Smaller warehouses want pallets put away and fetched through long shifts, but can't staff a truck for it. Our dealers ask for a laser-guided autonomous pallet stacker. It must find its own way, pick a pallet off the floor, lift it into racking and come back. A person on foot must be able to take it over at any time.

It works indoors on concrete, among people, through existing doorways and aisles. It handles open 1,200 × 800 mm pallets from the short side. Each has two entries, 227 mm wide and 100 mm high, either side of a 145 mm middle block; between the lengthwise bottom boards the floor is free. Sites already have 24 V charging docks. Dealers do the servicing, with ordinary workshop tools and a jack.

We expect to sell 300 a year, at a dealer price of about €30,000.

| Need | Target or limit |
|---|---|
| Load | 1,400 kg at 600 mm load centre |
| Lift height, top of forks | 3,000 mm |
| Length, any position of the controls | up to 2,400 mm |
| Width | up to 1,050 mm |
| Height, forks down | up to 2,500 mm |
| Mass with battery | up to 1,000 kg |
| Travel speed, empty | at least 1.3 m/s |
| Lifting speed, full load | at least 0.10 m/s |
| Work between charges | 10 h at 10 pallets an hour, each with 100 m of driving, there and back, and a lift of 1.2 m |
| Side slope without toppling, full load raised and 50 mm off centre | 4% |
| Supply | 24 V |
| Safety | ISO 3691-4 |

# The design

**Where the load stands**

The hard case is 1,400 kg, 600 mm out from the fork heels and 3 m up. A counterbalanced truck would carry it ahead of its front wheels. With the load 675 mm ahead of them and the truck's own centre 500 mm behind, it needs 1,400 × 675 / 500 = 1,890 kg just to balance. The limit is 1,000 kg, so the truck needs legs under the load.

Legs outside the pallet lose on width: 800 + 2 × 140 = 1,080 mm before any clearance, against 1,050. I put them under the forks, between the pallet's bottom boards. The price is that pallets with boards across the entry are excluded.

Each fork is an inverted channel, 180 wide and 70 deep, that comes down over a 140 × 60 leg. The two forks measure 570 over all with 210 between them, which fits the entries. Lowered, their top is at 90, so 10 mm remain under the pallet's deck. The fork's 8 mm top plate then has its underside at 82, 2 mm above the leg.

The load rollers pivot 850 mm ahead of the mast datum and the drive wheel stands 577 behind it, a wheelbase of 1,427. The load centre falls 175 mm inside the rollers. They take 1,400 × 1,252 / 1,427 = 1,228 kg of the payload. With the truck's own share, each leg bends with about 6.2 kN m at the mast's foot. On a section modulus of 59.6 cm³ that is 104 MPa, comfortable for S355. A fork's heel sees 700 kg × 9.81 × 0.6 m = 4.1 kN m. Two doublers inside the flanks bring its modulus to about 36 cm³, so it bears about 115 MPa.

**Three metres through a 2.5 m doorway**

A single-stage mast would need rails over 3.4 m tall to hold the carriage's upper rollers. I take two stages. Two rams push the inner mast 1,455 mm, and leaf chains over its sheaves double that to 2,910. One central ram would stand where the carriage's cable chain has to run, so the rams go 180 mm either side.

The rams lift twice the load and carriage, plus the inner mast: 2 × 1,521 × 9.81 + 119 × 9.81 = 31.0 kN. Two 40 mm rods have 2,513 mm², so the pressure is 123 bar. The relief valve at 160 bar allows 40 kN. At full lift 1,728 mm of each rod stands free. As a pinned 40 × 30 tube it buckles at 58 kN, against 20 kN at relief pressure. The bought power pack gives 9 L/min at 120 bar, which is 0.12 m/s at the forks.

The load hangs 675 mm ahead of the chains, and the carriage's rollers are 370 apart, so each bears 13.7 × 675 / 370 / 2 = 12.5 kN. The rails are 110 × 50 with 16 mm flanges. At 300 sets a year I saw them from thick S355 channel and mill the tracks. Adjustable acetal pads take up the side play of the welded frames. A check valve in the power pack holds the load, and a burst valve at each ram's foot stops it if a hose fails.

**One wheel that drives and steers**

Two driven wheels, steered by their speed difference, would drag the legs' fixed rollers sideways in a tight turn. With a single drive wheel that turns ±90°, the truck turns about a point level with the rollers, so they hardly drag. It is 230 × 75 with a polyurethane rubber tyre.

The 1.5 kW motor gives 4.6 N m at 3,100 rpm. Gears of 20:106 and 17:80 make 24.9:1, so the wheel gets about 110 N m and runs at 1.5 m/s. That is 960 N of thrust, where rolling at 2% of 2,250 kg needs 440 N. The 16 N m brake on the motor's tail becomes 399 N m at the wheel. It puts 5.0 kN on the final teeth, or 320 MPa in bending, so the traction gears are case-hardened 16MnCr5.

Turning the wheel on the spot takes about 0.8 × 6.1 kN × 0.03 m = 150 N m. The steering gives 250 N m through a 60:1 reducer and an 18:90 gear pair. At 60°/s that needs 260 W of the servo's 400 W. A four-point slewing bearing under a 15 mm deck carries the whole unit. The motor's leads make one loose turn round the steering axis, which steering winds and unwinds, so no slip rings are needed.

Two casters stand 355 mm off the centre line. Rigid ones would lift the drive wheel off its grip on an uneven floor; soft ones would let a raised load lean. A spring of 184 N/mm, set 4 mm short, presses each down with 740 N. I estimate 200 kN m/rad of roll stiffness against the 59 with which the raised load topples.

**Power and people**

The battery is 750 mm long. Lying lengthwise it would add 540 mm and break the length limit, so it lies across the body and slides out through a side door. One pallet costs 10 s of lifting at 150 A and 80 s of driving at 30 A. Ten an hour average 10.8 A, and the controls add 4.5 A: 153 Ah in ten hours, from 180. At 24 V the currents are high. The controller holds traction and pump together to 155 A under a 175 A fuse, so the truck only creeps while it lifts a load.

Two safety scanners stand on the bumper's corners. They, the stop buttons and two mast switches go to a bought safety controller whose relays cut the drives. Some of these lines cross my own circuit boards, which only pass them on. A navigation lidar stands above the control box, and a pallet camera rides on the carriage. For the person on foot there is a tiller that steers electrically.

**Made three hundred times a year**

The price rules out large tools. The chassis, masts and carriage are laser-cut plate and sawn bar, welded. The hood is vacuum-formed ABS, since one mould half is enough; of the covers only the small camera pod is injection-moulded. The gear case is sand-cast iron, machined on its seats, with a cover cut from aluminium plate. Shafts, hubs and pins are turned. Motors, battery, power pack, sensors, chains and bearings are bought.

**Putting it together, and getting back in**

The chassis is welded with its outer mast and painted. Rollers, casters and the complete drive unit go in from below; power pack, electrics and tiller follow. The rams are stood in the outer mast. The carriage goes into the inner mast, and both are lowered in from above. Chains, control box, battery and most harnesses come next, covers last. A moving cable chain between the rams serves the carriage.

For service, five screws free the drive wheel with the truck on a jack. As its tyre wears, 2 mm shims come out above the casters. The hood's leads unplug through the tiller's slot.

**Check against the brief**

- Load: to be proof-tested. With the load 50 mm off centre, a fork bears 115 × (1 + 50 / 195) = 144 MPa and a leg at most 104 × (1 + 50 / 205) = 129, of 355. The plates that carry the carriage's rollers are 20 mm thick. At 15 mm I estimate 252 MPa of 355 in them, and with the load 50 mm off centre one would bear 252 × (1 + 50 / 285) = 296 MPa, too near yield under a raised load. At 20 mm it bears 296 × 15 / 20 = 222 MPa.
- Lift: met without load, 3,000 mm at the limit switch, with 3 mm of ram stroke beyond. Under full load the fork tips stand lower, by the sag named below.
- Pallet entry: met, 10 mm clear above the forks and at least 14 mm at each side, so the truck has to line up closely with the pallet.
- Length: met, 2,160 mm, or about 2,280 with the tiller folded down.
- Width: met, 950 mm. Height: met, 2,255 mm. The aisle in which it turns with a pallet has to be worked out and compared with those on site.
- Mass: to be weighed. I specify 740 kg, but a sum of the pieces comes nearer 850; both are under the limit.
- Travel speed: met by gearing, 1.5 m/s. Lifting speed: to be tested under full load. The pack's 0.12 m/s holds at 120 bar, but load, carriage and inner mast need 123, and friction adds to that.
- Ten hours: to be tested, 153 of 180 Ah.
- Side slope: to be tested; I estimate 5.8% with the load 50 mm off centre and a caster trailing inward.
- Supply: met, 24 V. It charges through contact plates above the bumper; their fit to each site's dock is to be tested.
- ISO 3691-4: missed, and to be tested once mended. The weak point is detecting people when it travels forks first, since the scanners stand at the other end. Before release a third safety scanner must watch that way, over the legs and under a lifted pallet, and cut the drives. A pallet still on the floor blocks its view, so there the truck may only creep, in a marked zone. The model still lacks this third scanner. Its place has to be worked out, as the lowered carriage closes the gap between the legs, and so do the height at which the forks travel and its connections: both scanner ports of the safety controller and all four ports of the network switch are taken.
- Finding its way and its pallets, and take-over on foot: not shown. Lidar, pallet camera and tiller are in the model; the software that uses them, and yields to the tiller at any time, has to be written and tested.
- Price: not costed; parts and labour have to be summed against the €30,000 before release. Welded plate, the formed hood and bought units serve it.

One more weak spot is the mast's bending. I expect the fork tips to drop about 23 mm at full lift, before the forks' own bending. That has to be measured before shelf heights are set.

design.py (build123d, millimetres) builds the pieces and their assembly, and ends with product, the parts list, where each made piece names the folder of its shop programs. Its other words: bodies: what moves as one, the first standing still; joins: how the copies of a body hold; joints: a tree, each at 0 in the pose drawn; stops: copies that meet at the end of a range; couples: gears, screws, belts and cables; rolls: how it runs on the floor; springs: their two ends; cables: drawn only; order: each copy with the way it comes from, and how far; show: about six seconds of the product at work; along: threaded on before the wire is fixed; carries: the load of its use; yearly: how many are made in a year; spec: the ratings, loads, sizes and flows of such a product; drives: what moves each axis; tools: tool points with their payload; harnesses: wires and cables with their ends, holds and runs, cut to length. Part 1 of 6:

FILE: design.py
"""Laser-guided pallet stacker, 1,400 kg at 600 mm, two-stage mast with 3,000 mm lift. The forks point to -x."""
import math
from functools import cache

from build123d import *


# Lift
LOWERED, FORK_TOP, HIGHEST = 90, 300, 3000
OVERRUN = 3  # of the rams, past the upper limit switch
STROKE, RISE = (HIGHEST - LOWERED) / 2 + OVERRUN, (FORK_TOP - LOWERED) / 2

# Chassis
HALF, SKIN = 405, 5
BODY_X, WALL_X, BULK_X, BAY_X, SEAM_X = 112, 124, 386, 392, 624
SILL_Z, SKIRT_Z, WALL_Z, FLOOR_Z, LID_TILT = 26, 302, 895, 115, 4.6
NOSE = dict(front=787, corner=80, radius=800, angle=26)
BUMPER = dict(back=655, front=935, half=475, corner=240, radius=1100, angle=15)
BUMPER_Z, BUMPER_HOLE = 81, (28, 48)  # the hole: degrees round the corner, height
DOOR_X, DOOR_W, DOOR_TOP, DOOR_GAP = 260, 244, 824, 2
MAGNETS = [(-40, 808), (40, 808)]
LEG_Y, LEG_W, LEG_Z, LEG_TOP, LEG_WALL, LEG_R = 195, 140, 20, 80, 10, 12
LEG_END, END_T, BOGIE_X, OUTSET = -730, 12, -850, 10  # the rollers stand outboard of the legs' middle
PIVOT_Z, TANDEM, CHEEK_Y, CHEEK_T, CHEEK_TOP = 47, 54, 44, 15, 75
ROLLER_D, ROLLER_W, TREAD = 80, 70, 8
TIGHT = 0.01  # of a bearing: shafts k6, housings K7
STOP_HOLE, STRUT_HOLE = 11.96, 7.97  # reamed under size for the 12 and 8 mm pins
KEY_R = 0.5  # in a keyway's corners, against cracks in the quench
JOURNAL, SEAT_6204, SEAT_6205, SEAT_6206 = 20 + TIGHT, 47 - TIGHT, 52 - TIGHT, 62 - TIGHT
SPACER_L, PAIR_L = 28, 60  # between two 6206, and over them
CLIP_GROOVE_D, CLIP_GROOVE_W = 65, 2.15  # in their seat, for a DIN 472 circlip 62 x 2
CASTER_X, CASTER_Y, TRAIL, CASTER_D, CASTER_W = 560, 355, 38, 120, 50
YOKE_Y, CROWN_TOP, SWIVEL_Z, ARCH_Z = 30, 132, 141, 144
CROWN_X, CROWN_Z, TYRE_ROOM = (-66, 26), 33, 8
CASTER_DROP, CASTER_RISE, BLOCK_TOP, GUIDE_H, WEAR_SHIM = 3, 5, 211, 60, 2
GUIDE_Z = BLOCK_TOP + CASTER_RISE
GUIDE_TOP = GUIDE_Z + GUIDE_H
MOUNT_Z, MOUNT_T = GUIDE_TOP + 2 * WEAR_SHIM, 15
BLOCK, GUIDE_L, PILLARS, PILLAR_L, BUSH_L = (120, 80), 160, [(-46, 0), (46, 0)], 100, 15
BLOCK_RIM = 5  # of the caster block, below its bearings
SPRING_Z, SPRING_TOP, SPRING_SEAT = 208, 268, 58
PILLAR_Z = GUIDE_TOP + CASTER_DROP - PILLAR_L
ARM_BOLTS = [(-42, 111), (-56, 45)]
SHIM_Y, MOUNT_Y = 29, HALF - SKIN - CASTER_Y
CASTER_BOLTS = [(u, v) for v in (-SHIM_Y, SHIM_Y) for u in (-70, 70)]

# Hood: (height, foremost x); its top falls toward the front
HOOD_FRONT = [(200, 788), (302, 785), (400, 777), (560, 757), (660, 735), (740, 709), (820, 676), (940, 612)]
HOOD_Z, HOOD_SLOPE, HOOD_DRAFT, HOOD_BACK, HOOD_EDGE, ABS = 915, 19, 1, 400.5, 441, 3
HOOD_SCREWS = [(s, y) for y in (-290, 290) for s in (50, 160)]  # down the slope, across
HOOD_STOP, BRACKET_T = (257, -88), 6
POD_BACK, POD_X, POD_Y, POD_Z, POD_EYE, GLUE = 632, 762, 65, (668, 828), 790, 0.2
POD_BOSSES, POD_SEAT = [(-41, POD_EYE), (41, POD_EYE)], 747
LID_X, LID_L, LID_R, LID_CROWN, LID_POST_Y, LID_FOOT = 128, 268, 460, 112, 250, -12

# Drive and steering, about the steering axis
STEER_X, WHEEL_D, WHEEL_W, RIM_D = 577, 230, 75, 200
FIRST, FINAL, STEER = (1.5, 20, 106), (2, 17, 80), (3, 18, 90)  # module, teeth of the pinion and of the wheel
AXLE_Z = WHEEL_D / 2
LAY_Z = AXLE_Z + FINAL[0] * sum(FINAL[1:]) / 2
MOTOR_Z = LAY_Z + FIRST[0] * sum(FIRST[1:]) / 2
SERVO_Y = STEER[0] * sum(STEER[1:]) / 2
CASE_R, CASE_TOP, CASE_BACK, MOTOR_FACE, CASE_FLOOR, BOSS_Y, CASE_RIM, HUB_Y, DRAFT = 100, 400, 40, 43, 51, 65, 117, -10, 1.5
SLEW_Z, DECK_Z, DECK_TOP, SLEW_BORE, SLEW_D, REGISTER, SERVO_PILOT = 425, 452, 467, 100, 220, 3, 62
GASKET, SQUEEZED = 0.5, 0.4
SEAL_D, SEAL_LEAD, BREATHER = 40, 3.5, (50, 345)
ANVIL_WAY, END_CAP_T = 30, 6  # the bore behind the layshaft, and the sealing cap that shuts it
CASE_CORES = [(AXLE_Z, 56, 3), (LAY_Z, 41, CASE_FLOOR + 2)]  # the bearing seats as cast: height, diameter at the mouth, y of the floor
TERMINAL_H, TERMINALS, MOTOR_SOCKET, BRACKET_SCREWS = 172, [(u, -2) for u in (-22, 0, 22)], (0, -27), [(-12, 27), (12, 27)]  # the motor's terminal head, above its axis
LEAD_TIE, COIL_R = (-56, 27, 62), 78  # where the motor's leads are tied to the steered unit, and their turn round the axis
COVER_FACE, COVER_DOWELS = CASE_RIM + SQUEEZED, [(-93.5, 205), (93.5, 205)]
DOWEL_SLOT_L, DOWEL_SLOT_W, DOWEL_SLOT_DEEP = 6, 5.03, 11
CASE_SCREWS = [(u, v) for u in (-55, 0, 55) for v in (62, 99)]
COVER_SCREWS = [(0, AXLE_Z - 93.5), *((s * u, z) for s in (-1, 1) for u, z in ((81, 68), (93.5, 160), (93.5, 250), (93.5, 340), (28, 384)))]

# Tiller
BRIDGE_Z, POST_Z = 755, 805
POST_D, ELBOW_Z, HINGE_X, HINGE_Z, BARREL_D, NECK_H, HEAD_X = 100, 1046, 695, 1110, 86, 90, -14
SWING, CRANK, FORK_GAP, STRUT_Z, STRUT_Y = 85, 30, 32, 1072, 9
TURN_STOP_Z, TURN_STOP = 785, 72.6  # height and bearing of the two pins that stop the post

# Mast
RAIL_X, RAIL_W = 57, 110
RAIL_H, RAIL_T, RAIL_WEB, RAIL_R, INNER_X = 50, 16, 10, 3, 53  # the inner rails stand forward, clear of the ties
RAIL_FRONT, RAIL_BACK, INNER_FRONT = RAIL_X - RAIL_W / 2, RAIL_X + RAIL_W / 2, INNER_X - RAIL_W / 2
OUTER_Y, INNER_Y, CARRIAGE_Y, COVER_Y = 372, 317, 262, 380
FOOT_Z, OUTER_TOP, EAR_TOP = LEG_TOP + 12, 1995, 2062
INNER_Z, HEAD_Z, HEAD_T, HEAD_Y = FOOT_Z + 5 + RISE, 2005 + RISE, 25, 326
TIE_X, TIE_Y, TIE_H, FLANGE_Y = RAIL_BACK, 348, 50, OUTER_Y - RAIL_H
LOW_TIE, PLAIN_TIES, BOX_TIES, CABLE_ARM_Z = 260, (740, 1015), (1550, 1825), 1260
YOKE_Z, ANCHOR_TIE_H, LUG_X, LUG_Z = BOX_TIES[0] + TIE_H / 2, 120, 78, 685
BOX_BOLTS = (-245, 245)
SCREEN_T, MAST_SCREEN_SCREWS = 5, [(y, z) for y in (-338, 338) for z in (960, CABLE_ARM_Z, 1415)]
MAST_ROLLERS, CARRIAGE_ROLLERS, MAST_ROLLER_D = (38, 433), (45, 415), 77.5  # above the inner rail's foot, above the forks
STUB_COLLAR, STUB_CLIP, STUB_END, PAD_BORE, PAD_D, PAD_L, ADJUSTER_L = 10, 36, 40, 23, 24, 18, 16
SIDE_PLAY = 0.5  # as set, at the narrowest place of the travel
PAD_Z = OUTER_Y - RAIL_WEB - INNER_Y - SIDE_PLAY - PAD_L
STRIKER_Z, STRIKER_OUT = 326, 85
SWITCH_X, SWITCH_Y, SWITCH_LUG_Y, SWITCH_LUG_T, SWITCH_SET = 101, INNER_Y - RAIL_H - 2.5, 235, 5, 8
SWITCHES_Z = (LOW_TIE, INNER_Z - RISE + STROKE - OVERRUN)  # the inner rail's foot passes them with the forks at 416 and 3,000
RAM_X, RAM_Y, ROD_D, BARREL_OD, BARREL_ID, PORT_Z = 62, 180, 40, 56, 48, 24
PISTON_Z = FOOT_Z + 56 + RISE
GLAND_Z, GLAND_TOP, BLEED_Z, BLEED_FACE = FOOT_Z + 86 + STROKE, 99, 72.5, 31.5
COLLAR_H, SEAL_BORE, SEAL_Z, GLAND_THREAD = 66, 50, 27, 55
ROD_STOP, ROD_SEAT, WIPER_Z = 30, 40, GLAND_TOP - 6  # the foot's stop shoulder and its seat for the tube; the wiper's groove
SHEAVE_X, CHAIN_Y, CHAIN_R, SHEAVE_DROP = 47.5, 109, 47.5, 62
ANCHOR_H, ANCHOR_PIN, COMB_Z, COMB_SLOT, COMB = 88, 80, 70, 5.3, (-3.75, 3.75)
TEE_X, TEE_Z, SPOT_FACE = TIE_X - 15, 270, 24
LOOP_X, LOOP_Y, LOOP_Z, LOOP_END, LINK_W, LINK_H = 48, 55, 1690, 385, 26, 20  # the carriage's energy chain
LOOP_L, LINK_PITCH = 1920, 30
LOOP_BEND = (LOOP_Z + FORK_TOP + LOOP_END + 12 + math.pi * LOOP_Y - LOOP_L) / 2
TROUGH_Z, TROUGH_Y, TROUGH_STAYS = (400, LOOP_Z + 40), LOOP_Y + LINK_H / 2, (PLAIN_TIES[0], PLAIN_TIES[1], YOKE_Z + 55)

# Carriage; heights count from the top of the forks
HEEL_X, PLATE_X, FORK_L, FORK_W, FORK_H, FORK_T = -75, -63, 1150, 180, 70, 8
NOSE_L, DOUBLER_L, FORK_INSIDE = 120, 450, FORK_W / 2 - FORK_T
CONDUIT_Y, CONDUIT_Z, CONDUIT_END, STRAP_WAY = 117.6, -22, -1005, (-40, 122)
RIBS_Y, RIB_X, SEATED_Z, SILL_H, SLATS_Y = (LEG_Y - FORK_INSIDE - 10, CARRIAGE_Y + 18), 46, 17, 440, (110, 185, 260)
PLATE_Y, PLATE_H, SHELF_Z, EYE_Z, REST_Y, REST_Z, REST_BOLTS = 310, 430, 200, 485, 330, (147, 820), (209, 402)
RELIEF_X, RELIEF_TOP, RELIEF_R = -22, 47, 25  # the arch in each roller plate that takes the inner mast's lower tie
ROLLER_PLATE_T = 20  # 222 MPa with the load 50 off centre
TIP_X, TIP_Z = HEEL_X - FORK_L + NOSE_L + 10, -32

# Control box
BOX_Z, BOX_TOP, BOX_SEAM, BOX_FRONT, FASCIA_Z, COVER_Z, SHEET = 1511, 1880, 300, 402, 1613, 800, 2
COVE_X, COVE_R, HINGE_Y, BOX_HINGE_X = 320, 220, 217, 346
STAY_Y, STAY_ENDS, STAY_LUG = 355, [(360, BOX_Z + 59), (270, BOX_TOP - 56)], 53
FAN_AT, GRILLE_SECTORS, STOP_AT, MARKER_AT, MARKER_PITCH = (211, 1780), 7, (237, 1584), (46, 1207), 156
BACK_SCREWS, POST_SCREWS = [(136, 1534), (136, 1863)], [(287, 1863), (304, 1523)]
PORTS_X, PORTS_Y = 281, (-298, -260, -206, -164)
SCREEN_W, SCREEN_H, SCREEN_Z, BUTTON_Z, BUTTONS_Y = 300, 170, 1672, 1548, (-150, -105, -55, 20)
LIDAR_X, COLUMN_TOP, BEACON_Z, LEVEL_Z, LIDAR_Z = 227, 2080, 2086, 2150, 2160
SPOT_AT, SPOT_DIP, SPOT_BOLT, SPOT_WAY = (382, 2100), 50, (315, 2055), (290, 60)
AERIALS = [(200, 150), (200, 270)]
SCANNER_X, SCANNER_Y, CHARGE_X, CHARGE_Y, CHARGE_TOP, CHARGE_Z = 748, 388, 824, 118, 237, 160

# Electrics: (y, z) of each unit on its wall, and the pitch of its screws
PANEL_X, BACK_X = 400, WALL_X + SHEET
PANEL_SCREWS = [(y, z) for y in (-378, -102) for z in (490, 835)]
ON_PANEL = {"Traction controller": ((-180, 590), (130, 160)), "Contactor": ((-330, 610), (70, 0)), "Main fuse": ((-330, 761), (0, 110))}
ON_BULKHEAD = {"Steering drive": ((150, 545), (0, 110)), "Converter": ((150, 670), (120, 0)), "Safety controller": ((150, 775), (120, 0)), "Network switch": ((0, 805), (120, 0)), "Horn": ((-310, 360), (0, 100))}
ON_BACK = {"Computer": ((190, 1685), (200, 130))}
CHASSIS_BOARD, BOX_BOARD = ((-180, 755), (160, 110)), ((-140, 1690), (200, 110))  # middle, size
BATTERY_X, BATTERY_Y, BATTERY_Z = (DOOR_X - 104, DOOR_X + 104), 375, (121, 725)
BAR_Y, BAR_Z, BAR_T, BAR_PITCH, BATTERY_STOPS = BATTERY_Y + 5, 420, 10, 230, (200, 640)
LEDGE_TOP, GLIDES_X, GLIDE_SCREWS, GLIDE_RAMP = BATTERY_Z[1] + 15, (DOOR_X - 68, DOOR_X + 68), (-330, 0, 330), 60
TRUNK_Y, HOSE_Y, CHARGE_WAY, RAIL_DOWN, MOTOR_ARM, BUSBAR = -228, 350, (-55, CHARGE_Z), 108, (-40, 578), 95
BULKHEAD_WAYS, WALL_WAYS = [(-350, 870), (-240, 872), (HOSE_Y, 830), (240, 872)], [(TRUNK_Y, 845), (50, 830), (-TRUNK_Y, 855)]
BACK_WAYS, MARKER_WAYS = [(TRUNK_Y, 1490), (50, 1772)], [(-355, 1490), (355, 1490)]

X, Y, Z, NX, NY, NZ = (1, 0, 0), (0, 1, 0), (0, 0, 1), (-1, 0, 0), (0, -1, 0), (0, 0, -1)
SIDES = (-1, 1)
TWO = list(enumerate(SIDES, 1))
CUT, KEEP = Mode.SUBTRACT, Mode.INTERSECT


# Sketches and features

def sin(degrees):
    return math.sin(math.radians(degrees))


def cos(degrees):
    return math.cos(math.radians(degrees))


def tan(degrees):
    return math.tan(math.radians(degrees))


def ring(d, count, start=0, centre=(0, 0)):
    return [(centre[0] + d / 2 * cos(start + 360 * k / count), centre[1] + d / 2 * sin(start + 360 * k / count)) for k in range(count)]


def grid(centre, pitch):
    return sorted({(centre[0] + a * pitch[0] / 2, centre[1] + b * pitch[1] / 2) for a in SIDES for b in SIDES})


def both(*half):
    """The corners of one half of an outline, and their mirror images about its first axis."""
    return [*half, *((p[0], -p[1], *p[2:]) for p in reversed(half) if p[1])]


def abreast(*half):
    """The same about its second axis."""
    return [*half, *((-p[0], *p[1:]) for p in reversed(half) if p[0])]


def lifted(way, level, point):
    """A point of a sketch that lies square to x (y, z), y (x, z) or z (x, y), in space."""
    u, v = point
    return (level, u, v) if way[0] else (u, level, v) if way[1] else (u, v, level)


def on(point, way=Z, x_dir=None):
    """The place whose z axis points that way."""
    return Plane(point, x_dir or (Y if abs(tuple(way)[0]) > 0.01 else X), way).location


def radial(angle, r, z):
    """The place at that bearing and radius whose z axis points outward."""
    return Rot(0, 0, angle) * on((r, 0, z), X)


def outline(*corners):
    """A polygon; a corner's third number is its radius."""
    with BuildSketch(mode=Mode.PRIVATE) as s:
        with BuildLine():
            ends = []
            for before, corner, after in zip(corners[-1:] + corners[:-1], corners, corners[1:] + corners[:1]):
                p = Vector(corner[:2])
                if len(corner) > 2 and corner[2]:
                    a, b = (Vector(before[:2]) - p).normalized(), (Vector(after[:2]) - p).normalized()
                    r, half = corner[2], a.get_angle(b) / 2
                    ends.append((p + a * r / tan(half), p + b * r / tan(half)))
                    ThreePointArc(ends[-1][0], p + (a + b).normalized() * (r / sin(half) - r), ends[-1][1])
                else:
                    ends.append((p, p))
            for (_, a), (b, _) in zip(ends, ends[1:] + ends[:1]):
                if (a - b).length > 1e-5:
                    Line(a, b)
        make_face()
    return s.sketch


def rect(u0, u1, v0, v1, r=0):
    return outline((u0, v0, r), (u1, v0, r), (u1, v1, r), (u0, v1, r))


def pad(w, h, r=0, centre=(0, 0)):
    return rect(centre[0] - w / 2, centre[0] + w / 2, centre[1] - h / 2, centre[1] + h / 2, r)


def discs(d, points=((0, 0),)):
    with BuildSketch(mode=Mode.PRIVATE) as s:
        with Locations(*points):
            Circle(d / 2)
    return s.sketch


def hexagon(flats):
    return outline(*ring(flats / cos(30), 6))


def strip(t, *corners):
    """The section of a bent sheet: one face runs through the corners, with their radii, and the metal lies to its left."""
    points, other = [Vector(c[:2]) for c in corners], []
    ways = [(b - a).normalized() for a, b in zip(points, points[1:])]
    for corner, p, a, b in zip(corners, points, ways[:1] + ways, ways + ways[-1:]):
        q = p + Vector(Z).cross(a + b) * t / (1 + a.dot(b))
        other.append((q.X, q.Y, corner[2] - math.copysign(t, a.cross(b).Z) if len(corner) > 2 else 0))
    return outline(*corners, *reversed(other))


def bow(back, front, half, corner, radius, angle, draft=0):
    """The corners of a plan with two sides, two round corners and a curved front."""
    apex = front - radius + radius / cos(angle)
    x = apex - half * tan(angle)
    wide = half + (x - back) * tan(draft)
    return (back, -wide), (x, -half, corner), (apex, 0, radius), (x, half, corner), (back, wide)


def teeth(module, count):
    """Involute teeth of 20 degrees, one of them on +x."""
    pitch = module * count / 2
    base, tip, root = pitch * cos(20), pitch + module, pitch - 1.25 * module
    involute = lambda r: math.degrees(math.sqrt((r / base) ** 2 - 1) - math.acos(base / r))
    half = lambda r: 90 / count - math.degrees(0.025 * module / pitch) + involute(pitch) - involute(max(r, base))
    low = max(base, root)
    with BuildSketch(mode=Mode.PRIVATE) as s:
        edges = []
        for k in range(count):
            at = lambda r, side, k=k: (r * cos(360 * k / count + side * half(r)), r * sin(360 * k / count + side * half(r)))
            for side in SIDES:
                edges.append(Edge.make_three_point_arc(at(low, side), at((low + tip) / 2, side), at(tip, side)))
                if low > root:
                    edges.append(Edge.make_line(at(root, side), at(low, side)))
            edges += [Edge.make_line(at(tip, -1), at(tip, 1)), Edge.make_line(at(root, 1), at(root, -1, k + 1))]
        add(Face(Wire(edges)))
    return s.sketch


def laid(way, level, sketch):
    return (Plane.YZ.offset(level) if way[0] else Plane.XZ.offset(-level) if way[1] else Plane.XY.offset(level)) * sketch


def slab(way, start, end, sketch, mode=Mode.ADD, taper=0):
    """Extrudes a sketch along x, y or z, from one level to another."""
    extrude(laid(way, start, sketch), abs(end - start), dir=Vector(way) * math.copysign(1, end - start), taper=taper, mode=mode)


def holes(way, start, end, d, points=((0, 0),)):
    slab(way, start, end, discs(d, points), CUT)


def boss(way, start, end, d, points=((0, 0),)):
    slab(way, start, end, discs(d, points))


def pierce(place, d, depth):
    """A hole along a slanted axis, to both sides of a place."""
    extrude(place * discs(d), depth, both=True, mode=CUT)


def turned(*rows, place=Location(), mode=Mode.ADD):
    """Revolves a profile of (diameter, z) about z; a third number is a chamfer."""
    points, corners = [Vector(row[0] / 2, row[1]) for row in rows], []
    for row, before, p, after in zip(rows, points[-1:] + points[:-1], points, points[1:] + points[:1]):
        corners += [p + (q - p).normalized() * row[2] for q in (before, after)] if len(row) > 2 else [p]
    revolve(place * (Plane.XZ * outline(*((p.X, p.Y) for p in corners))), Axis.Z.located(place), mode=mode)


def keyway(bore, width, depth, count=1):
    """In a hub, to DIN 6885; a second one lies opposite."""
    return rect((1 - count) * (bore / 2 + depth), bore / 2 + depth, -width / 2, width / 2, KEY_R)


def mirrored(piece):
    with BuildPart() as p:
        add(piece.mirror(Plane.XZ))
    return p.part


# Frames of the sub-assemblies
DRIVE, CARRIAGE, HINGE = Pos(STEER_X, 0, 0), Pos(0, 0, FORK_TOP), Pos(HINGE_X, 0, HINGE_Z)
CORNER_X = bow(SEAM_X, half=HALF, **NOSE)[1][0] - NOSE["corner"] * tan(45 - NOSE["angle"] / 2)
SKIRT_WAYS = [Pos(CORNER_X, s * (HALF - NOSE["corner"]), BUMPER_Z + 85) * Rot(0, 0, 35.5 * s) * on((NOSE["corner"], 0, 0), X) for s in SIDES]
SKIRT_WAYS.append(Pos(NOSE["front"] - NOSE["radius"], 0) * radial(math.degrees(math.asin(CHARGE_WAY[0] / NOSE["radius"])), NOSE["radius"], CHARGE_Z))
CASTERS = [Pos(CASTER_X, s * CASTER_Y, 0) for s in SIDES]
CASTER_WHEELS = [c * on((TRAIL, 0, CASTER_D / 2), Y) for c in CASTERS]
BOGIES = [Pos(BOGIE_X, s * (LEG_Y + OUTSET), 0) for s in SIDES]
ROLLERS = [b * on((s * TANDEM, 0, ROLLER_D / 2), Y) for b in BOGIES for s in SIDES]
AXLE, LAYSHAFT, MOTOR = (DRIVE * on((0, 0, z), Y, Z) for z in (AXLE_Z, LAY_Z, MOTOR_Z))
ROTOR = MOTOR * Rot(0, 0, 180 / FIRST[1])
SERVO = DRIVE * on((0, SERVO_Y, DECK_TOP), Z, NY)
RAMS = [on((RAM_X, s * RAM_Y, 0), Z, (0, -s, 0)) for s in SIDES]
SHEAVES = [on((SHEAVE_X, s * CHAIN_Y, HEAD_Z - SHEAVE_DROP), (0, s, 0)) for s in SIDES]
ANCHORS = [Pos(SHEAVE_X + a * CHAIN_R, s * CHAIN_Y, z) for a, z in ((1, YOKE_Z), (-1, FORK_TOP + SHELF_Z)) for s in SIDES]
STUBS = [on((x, s * y, base + z), (0, s, 0)) for x, y, base, heights in ((RAIL_X, INNER_Y, INNER_Z, MAST_ROLLERS), (INNER_X, CARRIAGE_Y, FORK_TOP, CARRIAGE_ROLLERS)) for s in SIDES for z in heights]
DOORS = [Pos(DOOR_X, s * HALF, 0) * Rot(0, 0, 90 + 90 * s) for s in SIDES]
SCANNERS = [Pos(SCANNER_X, s * SCANNER_Y, BUMPER_Z) * Rot(0, 0, 45 * s) for s in SIDES]
HOOD_TOP = Pos(BAY_X, 0, HOOD_Z) * Rot(0, HOOD_SLOPE, 0)
LID = Pos(LID_X, 0, WALL_Z + (LID_X - WALL_X) * tan(LID_TILT)) * Rot(0, -LID_TILT, 0)
CRANK_AT = (CRANK * sin(SWING / 2), -CRANK * cos(SWING / 2))
STRUT_ENDS = Vector(STEER_X, STRUT_Y, STRUT_Z), Vector(HINGE_X + CRANK_AT[0], STRUT_Y, HINGE_Z + CRANK_AT[1])
PIPE_DROP = Vector(RAM_X - TEE_X, 0, FOOT_Z + PORT_Z - TEE_Z)
PORTS = [Pos(COVE_X, y, BOX_Z - COVE_R) * Rot(0, math.degrees(math.asin((PORTS_X - COVE_X) / COVE_R)), 0) * on((0, 0, COVE_R), NZ) for y in PORTS_Y]
SERVICE = Pos(BOX_FRONT, -200, 1570) * Rot(0, 0, -math.degrees(math.atan2(BOX_FRONT - 375, COVER_Y + 0.3 - 200))) * on((0, -55, 0), X)

# Patterns that two pieces share
MOTOR_PCD, FLANGE_T, MOTOR_FLAT = 165, 12, 78
MOTOR_SCREWS, OIL_PLUGS = ring(MOTOR_PCD, 4, 45, (0, MOTOR_Z)), [(50, 150), (25, 45)]  # plugs: level, drain
CASE_BORES = [(AXLE_Z, SEAT_6206, 0, BOSS_Y), (AXLE_Z, 52, HUB_Y, 0), (LAY_Z, SEAT_6204, CASE_FLOOR, BOSS_Y), (LAY_Z, 38, CASE_FLOOR - 2, CASE_FLOOR),
              (LAY_Z, ANVIL_WAY, CASE_BACK, CASE_FLOOR - 2), (MOTOR_Z, 60, CASE_BACK, CASE_FLOOR)]  # height, diameter, from y, to y
STOP_R, GEAR_DOWELS, SERVO_PITCH = 120, grid((0, 80), (56, 0)), (74, 74)
STEER_STOPS = [(s * STOP_R * cos(8), STOP_R * sin(8)) for s in SIDES]
PACK_AT, PACK_PITCH = (308, 540), (140, 40)
CRADLE_SCREWS, SCANNER_SCREWS, GUARD_SCREWS = grid((-7, 0), (44, 0)), [(-35, 46), (12, 22)], grid((-34, 0), (0, 40))
CHARGE_FEET, CHARGE_PITCH, CHARGE_SIDE = grid((CHARGE_X + 21, 0), (0, 196)), (150, 86), (795, 221)
TIE_SCREWS, LOWER_TIE_T, DRAW_X, WIRE_END_L, PIPE_LEG, PIPE_BEND = (279, 297), 8, 16, 14, 48, 24
BAR_SCREWS = grid((DOOR_X, BAR_Z), (BAR_PITCH, 0))
FAN_PITCH = (82.5, 82.5)  # 92 mm fan
DOOR_SCREWS = grid((BOX_HINGE_X + 19, 0), (0, 2 * HINGE_Y))
SCREEN_SCREWS = grid((0, SCREEN_Z), (SCREEN_W - 18, SCREEN_H - 40))

# Plugs as (wide, high, deep in the socket), and each unit's size, depth, M8 studs and sockets
PLUGS = {"RJ45": (13.5, 13, 13), "USB-C": (12, 6.5, 7), "SMA": (8, 8, 4), "Mini-Fit 2x1": (9.6, 5.4, 9), "Mega-Fit 2x1": (12.7, 7.3, 11), "Mega-Fit 2x2": (12.7, 13, 11), "pluggable 5.08 2": (10.2, 15, 8),
         **{f"Micro-Fit 2x{n}": (3 * max(n, 2) + 0.9, 6.9, 6) for n in range(1, 8)}}
FACES = {
    "Traction controller": ((144, 144), 55, {"B+": (-55, -5), "B-": (-55, -50), "P-": (-20, -50), "U": (50, 0), "V": (50, -26), "W": (50, -52)}, {"bus": ("Micro-Fit 2x2", -45, 50), "feedback": ("Micro-Fit 2x4", 0, 0)}),
    "Contactor": ((54, 90), 55, {"in": (0, 25), "out": (0, -25)}, {}),
    "Main fuse": ((36, 94), 55, {"in": (0, 31), "out": (0, -31)}, {"feeds": ("Mega-Fit 2x1", 0, 0)}),
    "Steering drive": ((110, 94), 38, {}, {"supply": ("Mega-Fit 2x1", -35, 0), "motor": ("Mega-Fit 2x2", -20, 30), "feedback": ("Micro-Fit 2x3", 15, 30), "bus": ("Micro-Fit 2x2", 42, 20)}),
    "Converter": ((104, 70), 36, {}, {"in": ("pluggable 5.08 2", -40, -10), "out": ("Mini-Fit 2x1", -38, 20)}),
    "Network switch": ((104, 60), 30, {}, {"supply": ("Micro-Fit 2x1", -40, 0), **{k: ("RJ45", 20 * k - 42, 0) for k in range(1, 5)}}),
    "Safety controller": ((104, 80), 40, {}, {"board": ("Micro-Fit 2x7", -30, 24), "hood": ("Micro-Fit 2x2", 0, 24), "mast": ("Micro-Fit 2x5", 32, 10), 1: ("Micro-Fit 2x4", -25, -3), 2: ("Micro-Fit 2x4", 0, -22)}),
    "Computer": ((184, 150), 58, {}, {"supply": ("Micro-Fit 2x2", -78, 0), "switch": ("RJ45", -78, -55), "service": ("RJ45", -50, -55), "camera": ("RJ45", -78, 55), "lidar": ("RJ45", -45, 55), "display": ("USB-C", -20, 0), 1: ("SMA", 20, 40), 2: ("SMA", 70, 40)}),
}
PUMP_STUDS, PUMP_PORT, PUMP_SOCKET = grid((0, 110), (0, 32)), (148, HOSE_Y - PACK_AT[0]), (151, -18)
BATTERY_FACE, BATTERY_SOCKETS = 215, [(y, BATTERY_Z[1] + 25) for y in (-305, -240, -160)]


# Chassis: one weldment

@cache
def make_left_side():
    with BuildPart() as p:
        slab(Z, 0, 950, strip(SKIN, (BODY_X, -OUTER_Y), (BODY_X, -HALF, WALL_X - BODY_X), (SEAM_X, -HALF)))
        arch = (445, SILL_Z, 20), (480, ARCH_Z, 30), (618, ARCH_Z, 10), (SEAM_X, ARCH_Z - 4)
        hood = (SEAM_X, SKIRT_Z), (HOOD_EDGE, SKIRT_Z, 80), (HOOD_EDGE, 650, 2500), (395, WALL_Z + (395 - WALL_X) * tan(LID_TILT), 16)
        slab(Y, -HALF, 0, outline((BODY_X, 41), (WALL_X, 41), (234, SILL_Z), *arch, *hood, (WALL_X, WALL_Z), (BODY_X, WALL_Z)), KEEP)
        slab(Y, -HALF, 0, rect(DOOR_X - DOOR_W / 2, DOOR_X + DOOR_W / 2, FLOOR_Z, DOOR_TOP, 26), CUT)
    return p.part


def make_right_side():
    return mirrored(make_left_side())


def make_mast_cheek():  # stitch-welded to the rail's back: it ties the mast to the body over 750 mm
    with BuildPart() as p:
        slab(Y, -4, 4, outline((RAIL_FRONT - 1, 49), (BODY_X, 41), (BODY_X, LUG_Z), (LUG_X, LUG_Z), (LUG_X, 787), (RAIL_FRONT - 1, 787)))
        holes(Y, -4, 4, 8, [(95, 668)])
    return p.part


def make_front_wall():
    with BuildPart() as p:
        slab(X, 0, SKIN, rect(SKIN - HALF, HALF - SKIN, 41, WALL_Z))
        for s in SIDES:
            slab(X, 0, SKIN, pad(LEG_W + 0.6, 2 * LEG_TOP, 0, (s * LEG_Y, 0)), CUT)
        holes(X, 0, SKIN, 40, WALL_WAYS)
    return p.part


def make_bulkhead():
    t = BAY_X - BULK_X
    with BuildPart() as p:
        slab(X, 0, t, outline(*abreast((LEG_Y + LEG_W / 2 + 10, LEG_Z), (LEG_Y + LEG_W / 2 + 30, SILL_Z), (HALF - SKIN, SILL_Z), (HALF - SKIN, 905))))
        holes(X, 0, t, 40, BULKHEAD_WAYS)
        holes(X, 0, t, 6, PANEL_SCREWS + grid(PACK_AT, PACK_PITCH))
        holes(X, 0, t, 5, [q for unit in ON_BULKHEAD.values() for q in grid(*unit)])
    return p.part


def make_battery_floor():  # with the side plates its ends form the channels for the doors' tongues
    with BuildPart() as p:
        slab(Z, -SKIN, 0, rect(0, BULK_X - WALL_X - SKIN, 2 * SKIN - HALF, HALF - 2 * SKIN))
        holes(Z, -SKIN, 0, 5, [(x - WALL_X - SKIN, y) for x in GLIDES_X for y in GLIDE_SCREWS])
    return p.part


def make_battery_ledge():  # stands 3 above the battery, and keeps it from jumping its guides
    with BuildPart() as p:
        slab(Y, -150, 150, rect(-45, 0, -12, 0))
    return p.part


def make_battery_guide():  # flared to the width of the doorway
    with BuildPart() as p:
        slab(Z, 0, 25, strip(4, *both((-12, -390), (0, -330, 8))))
    return p.part


def make_battery_stop():  # from wall to bulkhead, across the battery's far end
    with BuildPart() as p:
        slab(X, WALL_X + SKIN, BULK_X, rect(0, BAR_T, -15, 15))
    return p.part


def make_battery_bar():  # screwed across the doorway; its two buffers press the battery against the stops; 110 MPa in a knock of 5 g
    with BuildPart() as p:
        slab(Y, -BAR_T, 0, pad(DOOR_W - 2, 30))
        holes(Y, -BAR_T, 0, 6.6, grid((0, 0), (BAR_PITCH, 0)))
    return p.part


def make_battery_lug():  # for the bar's screw, beside the battery's way
    with BuildPart() as p:
        slab(Y, 0, 25, rect(WALL_X + SKIN - BAR_SCREWS[0][0], 7, BAR_SCREWS[1][0] - BULK_X, 7))
        holes(Y, 0, 25, 6)
    return p.part


def make_glide_strip():  # ramped toward the door
    t = BATTERY_Z[0] - FLOOR_Z
    with BuildPart() as p:
        slab(X, -20, 20, outline((-390, 0), (BATTERY_Y, 0), (BATTERY_Y, t), (t * tan(GLIDE_RAMP) - 390, t)))
        for y in GLIDE_SCREWS:
            turned((0, 0), (5.5, 0), (5.5, t - 3.35), (12.2, t), (0, t), place=Pos(0, y, 0), mode=CUT)
    return p.part


# Legs of 1.8 kN/mm and casters of 184 N/mm give 200 kN m/rad in roll, against the 59 with which 1,400 kg at 3 m topple:
# the truck stands on a side slope of 7.5%, or 7% with the caster trailing inward.
def make_leg():  # 6.2 kN m at the mast's foot: 104 MPa
    h = LEG_TOP - LEG_Z
    with BuildPart() as p:
        slab(X, LEG_END, BULK_X, pad(LEG_W, h, LEG_R) - pad(LEG_W - 2 * LEG_WALL, h - 2 * LEG_WALL, LEG_R - LEG_WALL))
    return p.part


def make_mast_block():  # leads a rail's 5 kN m into its leg
    with BuildPart() as p:
        slab(X, RAIL_FRONT, WALL_X, rect(-50, 50, -40, 0))
    return p.part


def make_leg_end():  # closes the tube and carries the cheeks; the hole vents it
    with BuildPart() as p:
        slab(X, -END_T, 0, pad(LEG_W, LEG_TOP - LEG_Z, 8))
        holes(X, -END_T, 0, 14)
    return p.part


def make_leg_cheek():
    x = LEG_END - END_T - BOGIE_X
    with BuildPart() as p:
        slab(Y, -CHEEK_T / 2, CHEEK_T / 2, outline((-112, 36, 8), (-70, LEG_Z), (40, LEG_Z), (x, LEG_Z + 5), (x, CHEEK_TOP), (-70, CHEEK_TOP), (-112, 59, 8)))
        holes(Y, -10, 10, 20, [(0, PIVOT_Z)])
    return p.part


def make_rocker_stop():
    with BuildPart() as p:
        slab(Z, -6, 0, pad(44, 2 * CHEEK_Y))
    return p.part


def make_skirt():
    arch = [(0, ARCH_Z - 4), (12, 122), (20, 98), (22, 70), (22, 0)]  # degrees round the corner, height
    with BuildPart() as p:
        slab(Z, SILL_Z, SKIRT_Z, strip(SKIN, *bow(SEAM_X, half=HALF, **NOSE)))
        for s in SIDES:
            loft([laid(Y, s * (HALF - NOSE["corner"] + far), outline((600, 0), (600, arch[0][1]), *((CORNER_X + far * tan(a), z) for a, z in arch))) for far in (60, 90)], ruled=True, mode=CUT)
        for way in SKIRT_WAYS:
            pierce(way, 24, 12)
    return p.part


def make_bumper_deck():
    with BuildPart() as p:
        slab(Z, -SKIN, 0, outline(*bow(**BUMPER)) - outline(*bow(SEAM_X, half=HALF, **NOSE)))
        holes(Z, -SKIN, 0, 5, [tuple((place * Pos(q)).position)[:2] for place in SCANNERS for q in CRADLE_SCREWS] + CHARGE_FEET)
    return p.part


def make_bumper_band():
    corners, r, (angle, z) = bow(**BUMPER), BUMPER["corner"], BUMPER_HOLE
    with BuildPart() as p:
        slab(Z, 0, BUMPER_Z - SKIN - SILL_Z, strip(SKIN, *corners))
        for s in SIDES:
            pierce(Pos(corners[1][0] - r * tan(45 - BUMPER["angle"] / 2), s * (BUMPER["half"] - r)) * radial(s * angle, r, z - SILL_Z), 25, 12)
    return p.part


def make_caster_mount():  # tapped: the caster is screwed on from below, and drops out through its arch
    with BuildPart() as p:
        slab(Z, 0, MOUNT_T, outline(*both((BAY_X - CASTER_X, -MOUNT_Y), (GUIDE_L / 2 + 3, -MOUNT_Y, 16))))
        holes(Z, 0, MOUNT_T, 8, CASTER_BOLTS)
        holes(Z, 0, MOUNT_T, 28, PILLARS)
    return p.part


def make_caster_web():  # under the mount's inner edge
    with BuildPart() as p:
        slab(Y, -3, 3, outline((0, -80), (20, -80), (80, -40), (220, -10), (220, 8), (0, 8)))
    return p.part


def make_hood_stay():  # backs the hood's lower edge against a knock
    with BuildPart() as p:
        slab(Y, -2.5, 2.5, outline((0, -30), (0, -6), (-2.6, 22, 3), (-14, 22, 3), (-14, -30)))
    return p.part


def make_drive_deck():
    t = DECK_TOP - DECK_Z
    with BuildPart() as p:
        slab(Z, 0, t, outline(*both((BAY_X - STEER_X, -222), (90, -222, 20), (135, -130, 40))))
        holes(Z, 0, t, 156)
        holes(Z, 0, REGISTER, SLEW_D)  # with the servo's bore it sets the gears' centre distance
        holes(Z, 0, t, 9, ring(196, 8, 22.5))
        holes(Z, 0, t, SERVO_PILOT, [(0, SERVO_Y)])
        holes(Z, 0, t, 6, grid((0, SERVO_Y), SERVO_PITCH))
        holes(Z, 0, t, STOP_HOLE, STEER_STOPS)
    return p.part


def make_deck_web():
    with BuildPart() as p:
        slab(Y, -4, 4, outline((0, SILL_Z), (45, SILL_Z), (265, DECK_Z - 40), (265, DECK_Z), (0, DECK_Z)) - discs(120, [(105, 330)]))
    return p.part


def make_tiller_bridge():
    with BuildPart() as p:
        slab(Z, -10, 0, outline(*both((BAY_X - STEER_X, -78), (74, -78, 40))))
        holes(Z, -10, 0, 92)
        holes(Z, -10, 0, 6, ring(124, 4, 45))
        holes(Z, -10, 0, 4.5, grid((-76, 0), (0, 24)))
    return p.part


def make_bridge_web():
    with BuildPart() as p:
        slab(Y, -3, 3, outline((0, 0), (0, -90), (20, -90), (200, -15), (200, 0)) - rect(48, 92, -26, 10, 8))
    return p.part


def make_hood_bracket():
    drop = ABS / cos(HOOD_SLOPE)
    with BuildPart() as p:
        slab(Y, -15, 15, strip(BRACKET_T, (175, -drop - 175 * tan(HOOD_SLOPE)), (0, -drop, 12), (0, -60)))
        for down, _ in HOOD_SCREWS[:2]:
            pierce(Rot(0, HOOD_SLOPE, 0) * Pos(down, 0, 0), 6, 12)
    return p.part


def make_cable_rail():
    with BuildPart() as p:
        boss(Y, -305, 305, 8)
    return p.part


def make_lid_bar():
    ends = [((x - LID_X + (LID_FOOT + z) * sin(LID_TILT)) / cos(LID_TILT), z) for x, z in ((WALL_X + SKIN, 0), (WALL_X + SKIN, -8), (BULK_X, -8), (BULK_X, 0))]
    with BuildPart() as p:
        slab(Y, -15, 15, outline(*ends))
        holes(Z, -8, 0, 6, [(LID_CROWN, 0)])
    return p.part


def make_door_keeper():
    with BuildPart() as p:
        slab(Y, SKIN, 2 * SKIN, rect(-65, 65, 792, 850, 6))
        holes(Y, SKIN, 2 * SKIN, 12.2, MAGNETS)
    return p.part


# Covers

def make_battery_door():
    with BuildPart() as p:
        slab(Y, 0, SKIN, rect(DOOR_GAP - DOOR_W / 2, DOOR_W / 2 - DOOR_GAP, FLOOR_Z + DOOR_GAP, DOOR_TOP - DOOR_GAP, 24))
        for s in SIDES:
            slab(Y, 0, SKIN, pad(14, 10, 0, (s * 70, FLOOR_Z + 5)))
        slab(Y, 0, SKIN, pad(122, 32, 16, (0, 757)), CUT)
    return p.part


def make_door_tongue():
    with BuildPart() as p:
        slab(Y, SKIN, SKIN + 3, rect(-80, 80, FLOOR_Z - 10, FLOOR_Z + 40, 5))
    return p.part


@cache
def hood_body(wall):
    """The hood as a solid, or the room in it."""
    top = Plane(HOOD_TOP).offset(-wall)
    with BuildPart(mode=Mode.PRIVATE) as p:
        loft([laid(Z, z, outline(*bow(x - 450, x - wall, HALF - 5 - wall + (NOSE["front"] - x) * tan(HOOD_DRAFT), NOSE["corner"] - wall, NOSE["radius"] - wall, NOSE["angle"], HOOD_DRAFT))) for z, x in HOOD_FRONT])
        split(bisect_by=Plane.YZ.offset(370))
        split(bisect_by=top, keep=Keep.BOTTOM)
        fillet([e for e in p.faces().filter_by(top)[0].edges() if e.center().X > 371], 14 - wall)
    return p.part


def hood_trim():
    """What the side plates take from the hood's flanks."""
    return outline((360, 260), (560, 260), (560, SKIRT_Z + 1), (HOOD_EDGE + 1.5, SKIRT_Z + 1, 79), (HOOD_EDGE + 1.5, 650, 2500), (HOOD_BACK - 0.5, 896), (360, 896))


def post_slot():
    return outline((340, -54), (STEER_X + 54, -54, 54), (STEER_X + 54, 54, 54), (340, 54))


def camera_hatch():  # hidden by the pod; the camera comes out through it
    return rect(664, 730, -52, 52, 11)


def make_hood():
    with BuildPart() as p:
        add(hood_body(0))
        add(hood_body(ABS), mode=CUT)
        split(bisect_by=Plane.XY.offset(SKIRT_Z + 1.5))
        split(bisect_by=Plane.YZ.offset(HOOD_BACK))
        slab(Y, -420, 420, hood_trim(), CUT)
        slab(Z, 815, 930, post_slot(), CUT)
        for q in HOOD_SCREWS:
            pierce(HOOD_TOP * Pos(q), 7, 8)
        pierce(HOOD_TOP * Pos(HOOD_STOP), 22.5, 6)
        slab(Z, POD_EYE - 18, POD_Z[1], camera_hatch(), CUT)
    return p.part


def make_top_deck():  # closes the hood's slot behind the tiller post
    with BuildPart() as p:
        slab(Z, 0, ABS, rect(14, 196, -320, 320, 20))
        holes(Z, 0, ABS, 112, [((STEER_X - BAY_X) / cos(HOOD_SLOPE), 0)])
        holes(Z, 0, ABS, 7, HOOD_SCREWS)
    return p.part


def pod_body(wall):
    """The camera pod as a solid, or the room in it, with draft toward the hood."""
    low, high, front, y, flare = POD_Z[0] + wall, POD_Z[1] - wall, POD_X - wall, POD_Y - wall, (POD_X - wall - POD_BACK) * tan(DRAFT)
    with BuildPart(mode=Mode.PRIVATE) as p:
        slab(Z, low - 10, high + 10, outline(*both((POD_BACK, -y - flare), (front, -y, 30 - wall))))
        slab(Y, -80, 80, outline((POD_BACK, low - flare), (2 * front - POD_BACK, low + flare), (2 * front - POD_BACK, high - flare), (POD_BACK, high + flare)), KEEP)
        rim = lambda k: [e for e in p.faces().sort_by(Axis.Z)[k].edges() if e.center().X > POD_BACK + 1]
        fillet(rim(-1), 5 - wall)
        chamfer(rim(0), 14 - wall * 0.6)
    return p.part


def pod_window():
    with BuildPart(mode=Mode.PRIVATE) as p:
        slab(X, POD_X - 2 * ABS, POD_X, pad(54, 16, 6, (0, POD_EYE)))
    return p.part


def pod_bosses():
    with BuildPart(mode=Mode.PRIVATE) as p:
        for q in POD_BOSSES:
            turned((2.8, 0), (7.4, 0), (8, 12.5), (0, 12.5), (0, 11), (2.6, 11), place=on(lifted(X, POD_SEAT, q), X))
    return p.part


def make_camera_pod():
    with BuildPart() as p:
        add(pod_body(0))
        for room in (pod_body(ABS), pod_window(), hood_body(-GLUE)):
            add(room, mode=CUT)
        add(pod_bosses())
        split(bisect_by=Plane.YZ.offset(POD_BACK + 9))  # no feather edge on the hood's top
    return p.part


@cache
def lid_body(wall):
    """The battery lid as a solid, or the room in it: two arched tiers."""
    with BuildPart(mode=Mode.PRIVATE) as p:
        for x0, x1, y, foot, crown, taper in ((0, LID_L, HALF, -10, 44, 4), (30, LID_L - 22, HALF - 30, 10, 61, 20)):
            with BuildPart():
                inset = wall / cos(taper)
                slab(Z, foot, 70, rect(x0 + inset, x1 - inset, inset - y, y - inset, 14 + taper * 1.2 - inset), taper=taper)
                slab(Y, -420, 420, discs(2 * (LID_R - wall), [(LID_CROWN, crown - LID_R)]), KEEP)
                fillet(faces().sort_by(SortBy.AREA)[-2:].sort_by(Axis.Z)[-1].edges(), 9 - wall)
    return p.part


def make_battery_lid():
    with BuildPart() as p:
        add(lid_body(0))
        add(lid_body(ABS), mode=CUT)
        split(bisect_by=Plane.XY.offset(0.5))
        holes(Z, 50, 70, 7, grid((LID_CROWN, 0), (0, 2 * LID_POST_Y)))
    return p.part


def make_scanner_cradle():
    with BuildPart() as p:
        slab(X, -44, 30, strip(3, (-47, 60), (-47, 0, 7), (47, 0, 7), (47, 60)))
        slab(Y, -50, 50, outline((-44, -1), (30, -1), (30, 20), (-22, 58, 4), (-44, 58, 4)), KEEP)
        holes(Y, -50, 50, 5.5, SCANNER_SCREWS)
        slab(Y, -50, 50, pad(22, 14, 3, (-16, 29)), CUT)
        holes(Z, 0, 3, 5.5, CRADLE_SCREWS)
    return p.part


def make_scanner_guard():
    with BuildPart() as p:
        slab(Z, 0, 5, outline(*both((-44, -46, 6), (38, -46, 34))))
        holes(Z, 0, 5, 4.5, GUARD_SCREWS)
    return p.part

def make_charge_housing():
    h = CHARGE_TOP - BUMPER_Z
    with BuildPart() as p:
        slab(Z, 9, h - 9, strip(3, (-44, -CHARGE_Y), (0, -CHARGE_Y, 7), (0, CHARGE_Y, 7), (-44, CHARGE_Y)))
        slab(Y, 9 - CHARGE_Y, CHARGE_Y - 9, strip(3, (32, 3), (0, 3, 4), (0, h, 7), (-36, h)))
        holes(Z, 0, 3, 5.5, [(x - CHARGE_X, y) for x, y in CHARGE_FEET])
        holes(X, -3, 0, 6.4, grid((0, CHARGE_Z - BUMPER_Z), CHARGE_PITCH))
        holes(Y, -CHARGE_Y, CHARGE_Y, 4, [(CHARGE_SIDE[0] - CHARGE_X, CHARGE_SIDE[1] - BUMPER_Z)])
        slab(X, -3, 0, pad(36, 44, 10, (CHARGE_WAY[0], CHARGE_Z - BUMPER_Z)), CUT)
    return p.part


# Load rollers and casters

def tyre(d, bore, width):
    with BuildPart() as p:
        turned((bore, -width / 2), (d, -width / 2, 3), (d, width / 2, 3), (bore, width / 2))
    return p.part


def make_roller_tyre():
    return tyre(ROLLER_D, ROLLER_D - 2 * TREAD, ROLLER_W)


def make_roller_hub():  # seats for two 6204
    d, w = ROLLER_D - 2 * TREAD, ROLLER_W / 2
    with BuildPart() as p:
        turned(*both((41, -20), (SEAT_6204, -20), (SEAT_6204, -w, 0.5), (d, -w)))
    return p.part


def make_roller_axle():
    with BuildPart() as p:
        turned(*both((0, -43.5), (16.05, -43.5, 0.6), (16.05, -35.5), (JOURNAL, -35.5, 0.5), (JOURNAL, -20), (25, -20)))
    return p.part


def make_rocker():
    with BuildPart() as p:
        slab(Y, -4, 4, outline(*abreast((76, 20, 16), (76, 58, 16), (30, 67.5))))
        holes(Y, -4, 4, 16, grid((0, ROLLER_D / 2), (2 * TANDEM, 0)))
        holes(Y, -4, 4, 20, [(0, PIVOT_Z)])
    return p.part


def headed_pin(d, grip, groove):
    """A pin with a head, a groove for a DIN 471 circlip, and 1 mm of end play for its welded lugs."""
    shank, z = d - 0.04, grip / 2 + 0.5
    with BuildPart() as p:
        turned((0, -z - 3), (d + 6, -z - 3, 0.5), (d + 6, -z), (shank, -z), (shank, z + 0.2), (groove, z + 0.2), (groove, z + 1.5), (shank, z + 1.5), (shank, z + 5, 1), (0, z + 5))
    return p.part


def make_rocker_pin():
    return headed_pin(20, 2 * (CHEEK_Y + CHEEK_T), 19)


def make_caster_tyre():
    return tyre(CASTER_D, CASTER_D - 2 * TREAD, CASTER_W)


def make_caster_hub():  # seats for two 6204
    d, w = CASTER_D - 2 * TREAD, CASTER_W / 2
    with BuildPart() as p:
        turned(*both((41, -4), (SEAT_6204, -4), (SEAT_6204, -18, 0.5), (84, -18), (90, -w), (d, -w)))
    return p.part


def make_caster_axle():
    with BuildPart() as p:
        turned(*both((0, -YOKE_Y), (JOURNAL, -YOKE_Y, 0.6), (JOURNAL, -4), (25, -4)))
        for s in SIDES:
            holes(Z, s * YOKE_Y, s * (YOKE_Y - 18), 10)
    return p.part


def make_caster_spacer():  # between a bearing's inner ring and the arm
    with BuildPart() as p:
        turned((20.2, 0), (26, 0, 0.5), (26, YOKE_Y - 18, 0.5), (20.2, YOKE_Y - 18))
    return p.part


def make_caster_arm():
    axle = (TRAIL, CASTER_D / 2)
    with BuildPart() as p:
        slab(Y, -4, 4, outline((-70, 29, 10), (20, 38), (40, 80), (-9, CROWN_TOP, 6), (-58, CROWN_TOP, 24), (-80, 84, 90)) + discs(70, [axle]))
        holes(Y, -4, 4, 10.5, [axle, *ARM_BOLTS])
        holes(Y, -4, 4, 10, [(-24, 122), (-54, 94), (-58, 75)])
        holes(Y, -4, 4, 6, [(11, 55)])
    return p.part


def crown_profile(stock=0):
    back, front = CROWN_X
    corners = (back, CROWN_Z), (front, CROWN_Z), (front, CROWN_TOP + stock), (back + 12 + 0.6 * stock, CROWN_TOP + stock), (back, CROWN_TOP - 20)
    return outline(*corners) - discs(CASTER_D + 2 * TYRE_ROOM, [(TRAIL, CASTER_D / 2)])


def make_caster_crown():  # both arms are bolted to it; its throat follows the tyre; 65 MPa under 7.6 kN
    with BuildPart() as p:
        slab(Y, -YOKE_Y, YOKE_Y, crown_profile())
        holes(Z, CROWN_TOP - 6, CROWN_TOP, 20)
        for s in SIDES:
            holes(Y, s * YOKE_Y, s * (YOKE_Y - 22), 10, ARM_BOLTS)
    return p.part


def make_caster_spindle():
    d, low, top = 30 + TIGHT, CROWN_TOP - SWIVEL_Z, PAIR_L
    with BuildPart() as p:
        turned((0, low - 5), (19.9, low - 5, 1), (19.9, low), (38, low), (38, 0), (d, 0), (d, top), (28.6, top), (28.6, top + 1.6), (d, top + 1.6), (d, top + 5, 1), (0, top + 5))
    return p.part


def make_swivel_spacer():  # between the inner rings, so that both bearings share the thrust
    with BuildPart() as p:
        turned((30.2, 0), (38, 0, 0.5), (38, SPACER_L, 0.5), (30.2, SPACER_L))
    return p.part


def make_caster_block():  # seat for two 6206, 44 apart: the whole rear axle's 7.6 kN on one caster give each 6.6 kN of its 11.2
    h = BLOCK_TOP - SWIVEL_Z
    with BuildPart() as p:
        slab(Z, -BLOCK_RIM, h, pad(*BLOCK))
        holes(Z, -BLOCK_RIM, h, 44)
        holes(Z, -BLOCK_RIM, PAIR_L, SEAT_6206)
        holes(Z, -CLIP_GROOVE_W, 0, CLIP_GROOVE_D)  # for the DIN 472 circlip on which a lifted caster hangs
        holes(Z, SPRING_Z - SWIVEL_Z, h, SPRING_SEAT)
        holes(Z, -BLOCK_RIM, h, 12, PILLARS)
        holes(Z, PILLAR_Z - SWIVEL_Z, h, 16, PILLARS)
    return p.part


def make_caster_guide():  # two dry bushes on each pillar, 45 apart: it would jam only from a friction of 0.27
    with BuildPart() as p:
        slab(Z, 0, GUIDE_H, pad(GUIDE_L, BLOCK[1]))
        holes(Z, 0, SPRING_TOP - GUIDE_Z, SPRING_SEAT)
        holes(Z, 0, GUIDE_H, 18, PILLARS)
        holes(Z, 0, GUIDE_H, 9, CASTER_BOLTS)
    return p.part


def make_wear_shim():  # one layer comes out for each 2 mm that the drive tyre wears
    with BuildPart() as p:
        slab(Z, 0, WEAR_SHIM, pad(GUIDE_L, 20, 3) - discs(9, [(u, 0) for u, _ in CASTER_BOLTS[:2]]))
    return p.part



def case_outline(grow=0, top=CASE_TOP, corner=12):
    r = CASE_R + grow
    return outline(*abreast((r, AXLE_Z - r, r), (r, top, corner)))


def drafted(start, end, sketch_of, mode=Mode.ADD):
    """A cast wall along y that shrinks by its draft toward its end."""
    loft([laid(Y, start, sketch_of(0)), laid(Y, end, sketch_of(abs(end - start) * tan(DRAFT)))], ruled=True, mode=mode)


def case_casting():
    """The gear case as cast, with stock on its rim and top and in its cored bearing seats."""
    with BuildPart(mode=Mode.PRIVATE) as p:
        drafted(CASE_RIM + 4, CASE_BACK, lambda less: case_outline(-less, CASE_TOP + 5 - less, 12 - less))
        drafted(CASE_BACK, HUB_Y, lambda less: discs(86 - 2 * less, [(0, AXLE_Z)]))
        drafted(CASE_RIM + 4, CASE_FLOOR, lambda less: case_outline(-13 - less, 368 - less, 30 - less), CUT)
        for d, q, top in ((86, (0, AXLE_Z), BOSS_Y), (66, (0, LAY_Z), BOSS_Y), *((24, q, BOSS_Y + 5) for q in MOTOR_SCREWS)):
            drafted(CASE_FLOOR, top, lambda less: discs(d - 2 * less, [q]))
        level = lambda y: p.edges().filter_by(lambda e: abs(e.bounding_box().min.Y - y) + e.bounding_box().size.Y < 0.01)
        fillet(level(CASE_FLOOR) + level(CASE_BACK).filter_by(lambda e: e.is_closed), 4)
        for z, d, floor in CASE_CORES:
            drafted(BOSS_Y, floor, lambda less: discs(d - 2 * less, [(0, z)]), CUT)
            fillet(level(floor), 4)
    return p.part


def make_gear_case():
    with BuildPart() as p:
        add(case_casting())
        slab(Y, HUB_Y, CASE_RIM, rect(-110, 110, 0, CASE_TOP), KEEP)
        for z, d, y0, y1 in CASE_BORES:
            holes(Y, y0, y1, d, [(0, z)])
        holes(Y, 60, 60 + CLIP_GROOVE_W, CLIP_GROOVE_D, [(0, AXLE_Z)])  # groove for a DIN 472 circlip
        slab(Y, CASE_BACK, MOTOR_FACE + SQUEEZED, rect(-110, 110, MOTOR_Z - MOTOR_FLAT, CASE_TOP), CUT)
        holes(Y, CASE_BACK, MOTOR_FACE + 19, 8, MOTOR_SCREWS)  # blind: the motor comes off from outside, above the oil
        holes(Y, CASE_RIM - 15, CASE_RIM, 6, COVER_SCREWS)
        holes(Y, CASE_RIM - 12, CASE_RIM, 5, COVER_DOWELS)  # H7 for m6 dowels: a light drive, which the iron bears
        holes(Z, CASE_TOP - 22, CASE_TOP, 10, CASE_SCREWS)
        holes(Z, CASE_TOP - 12, CASE_TOP, 6, GEAR_DOWELS)
    return p.part
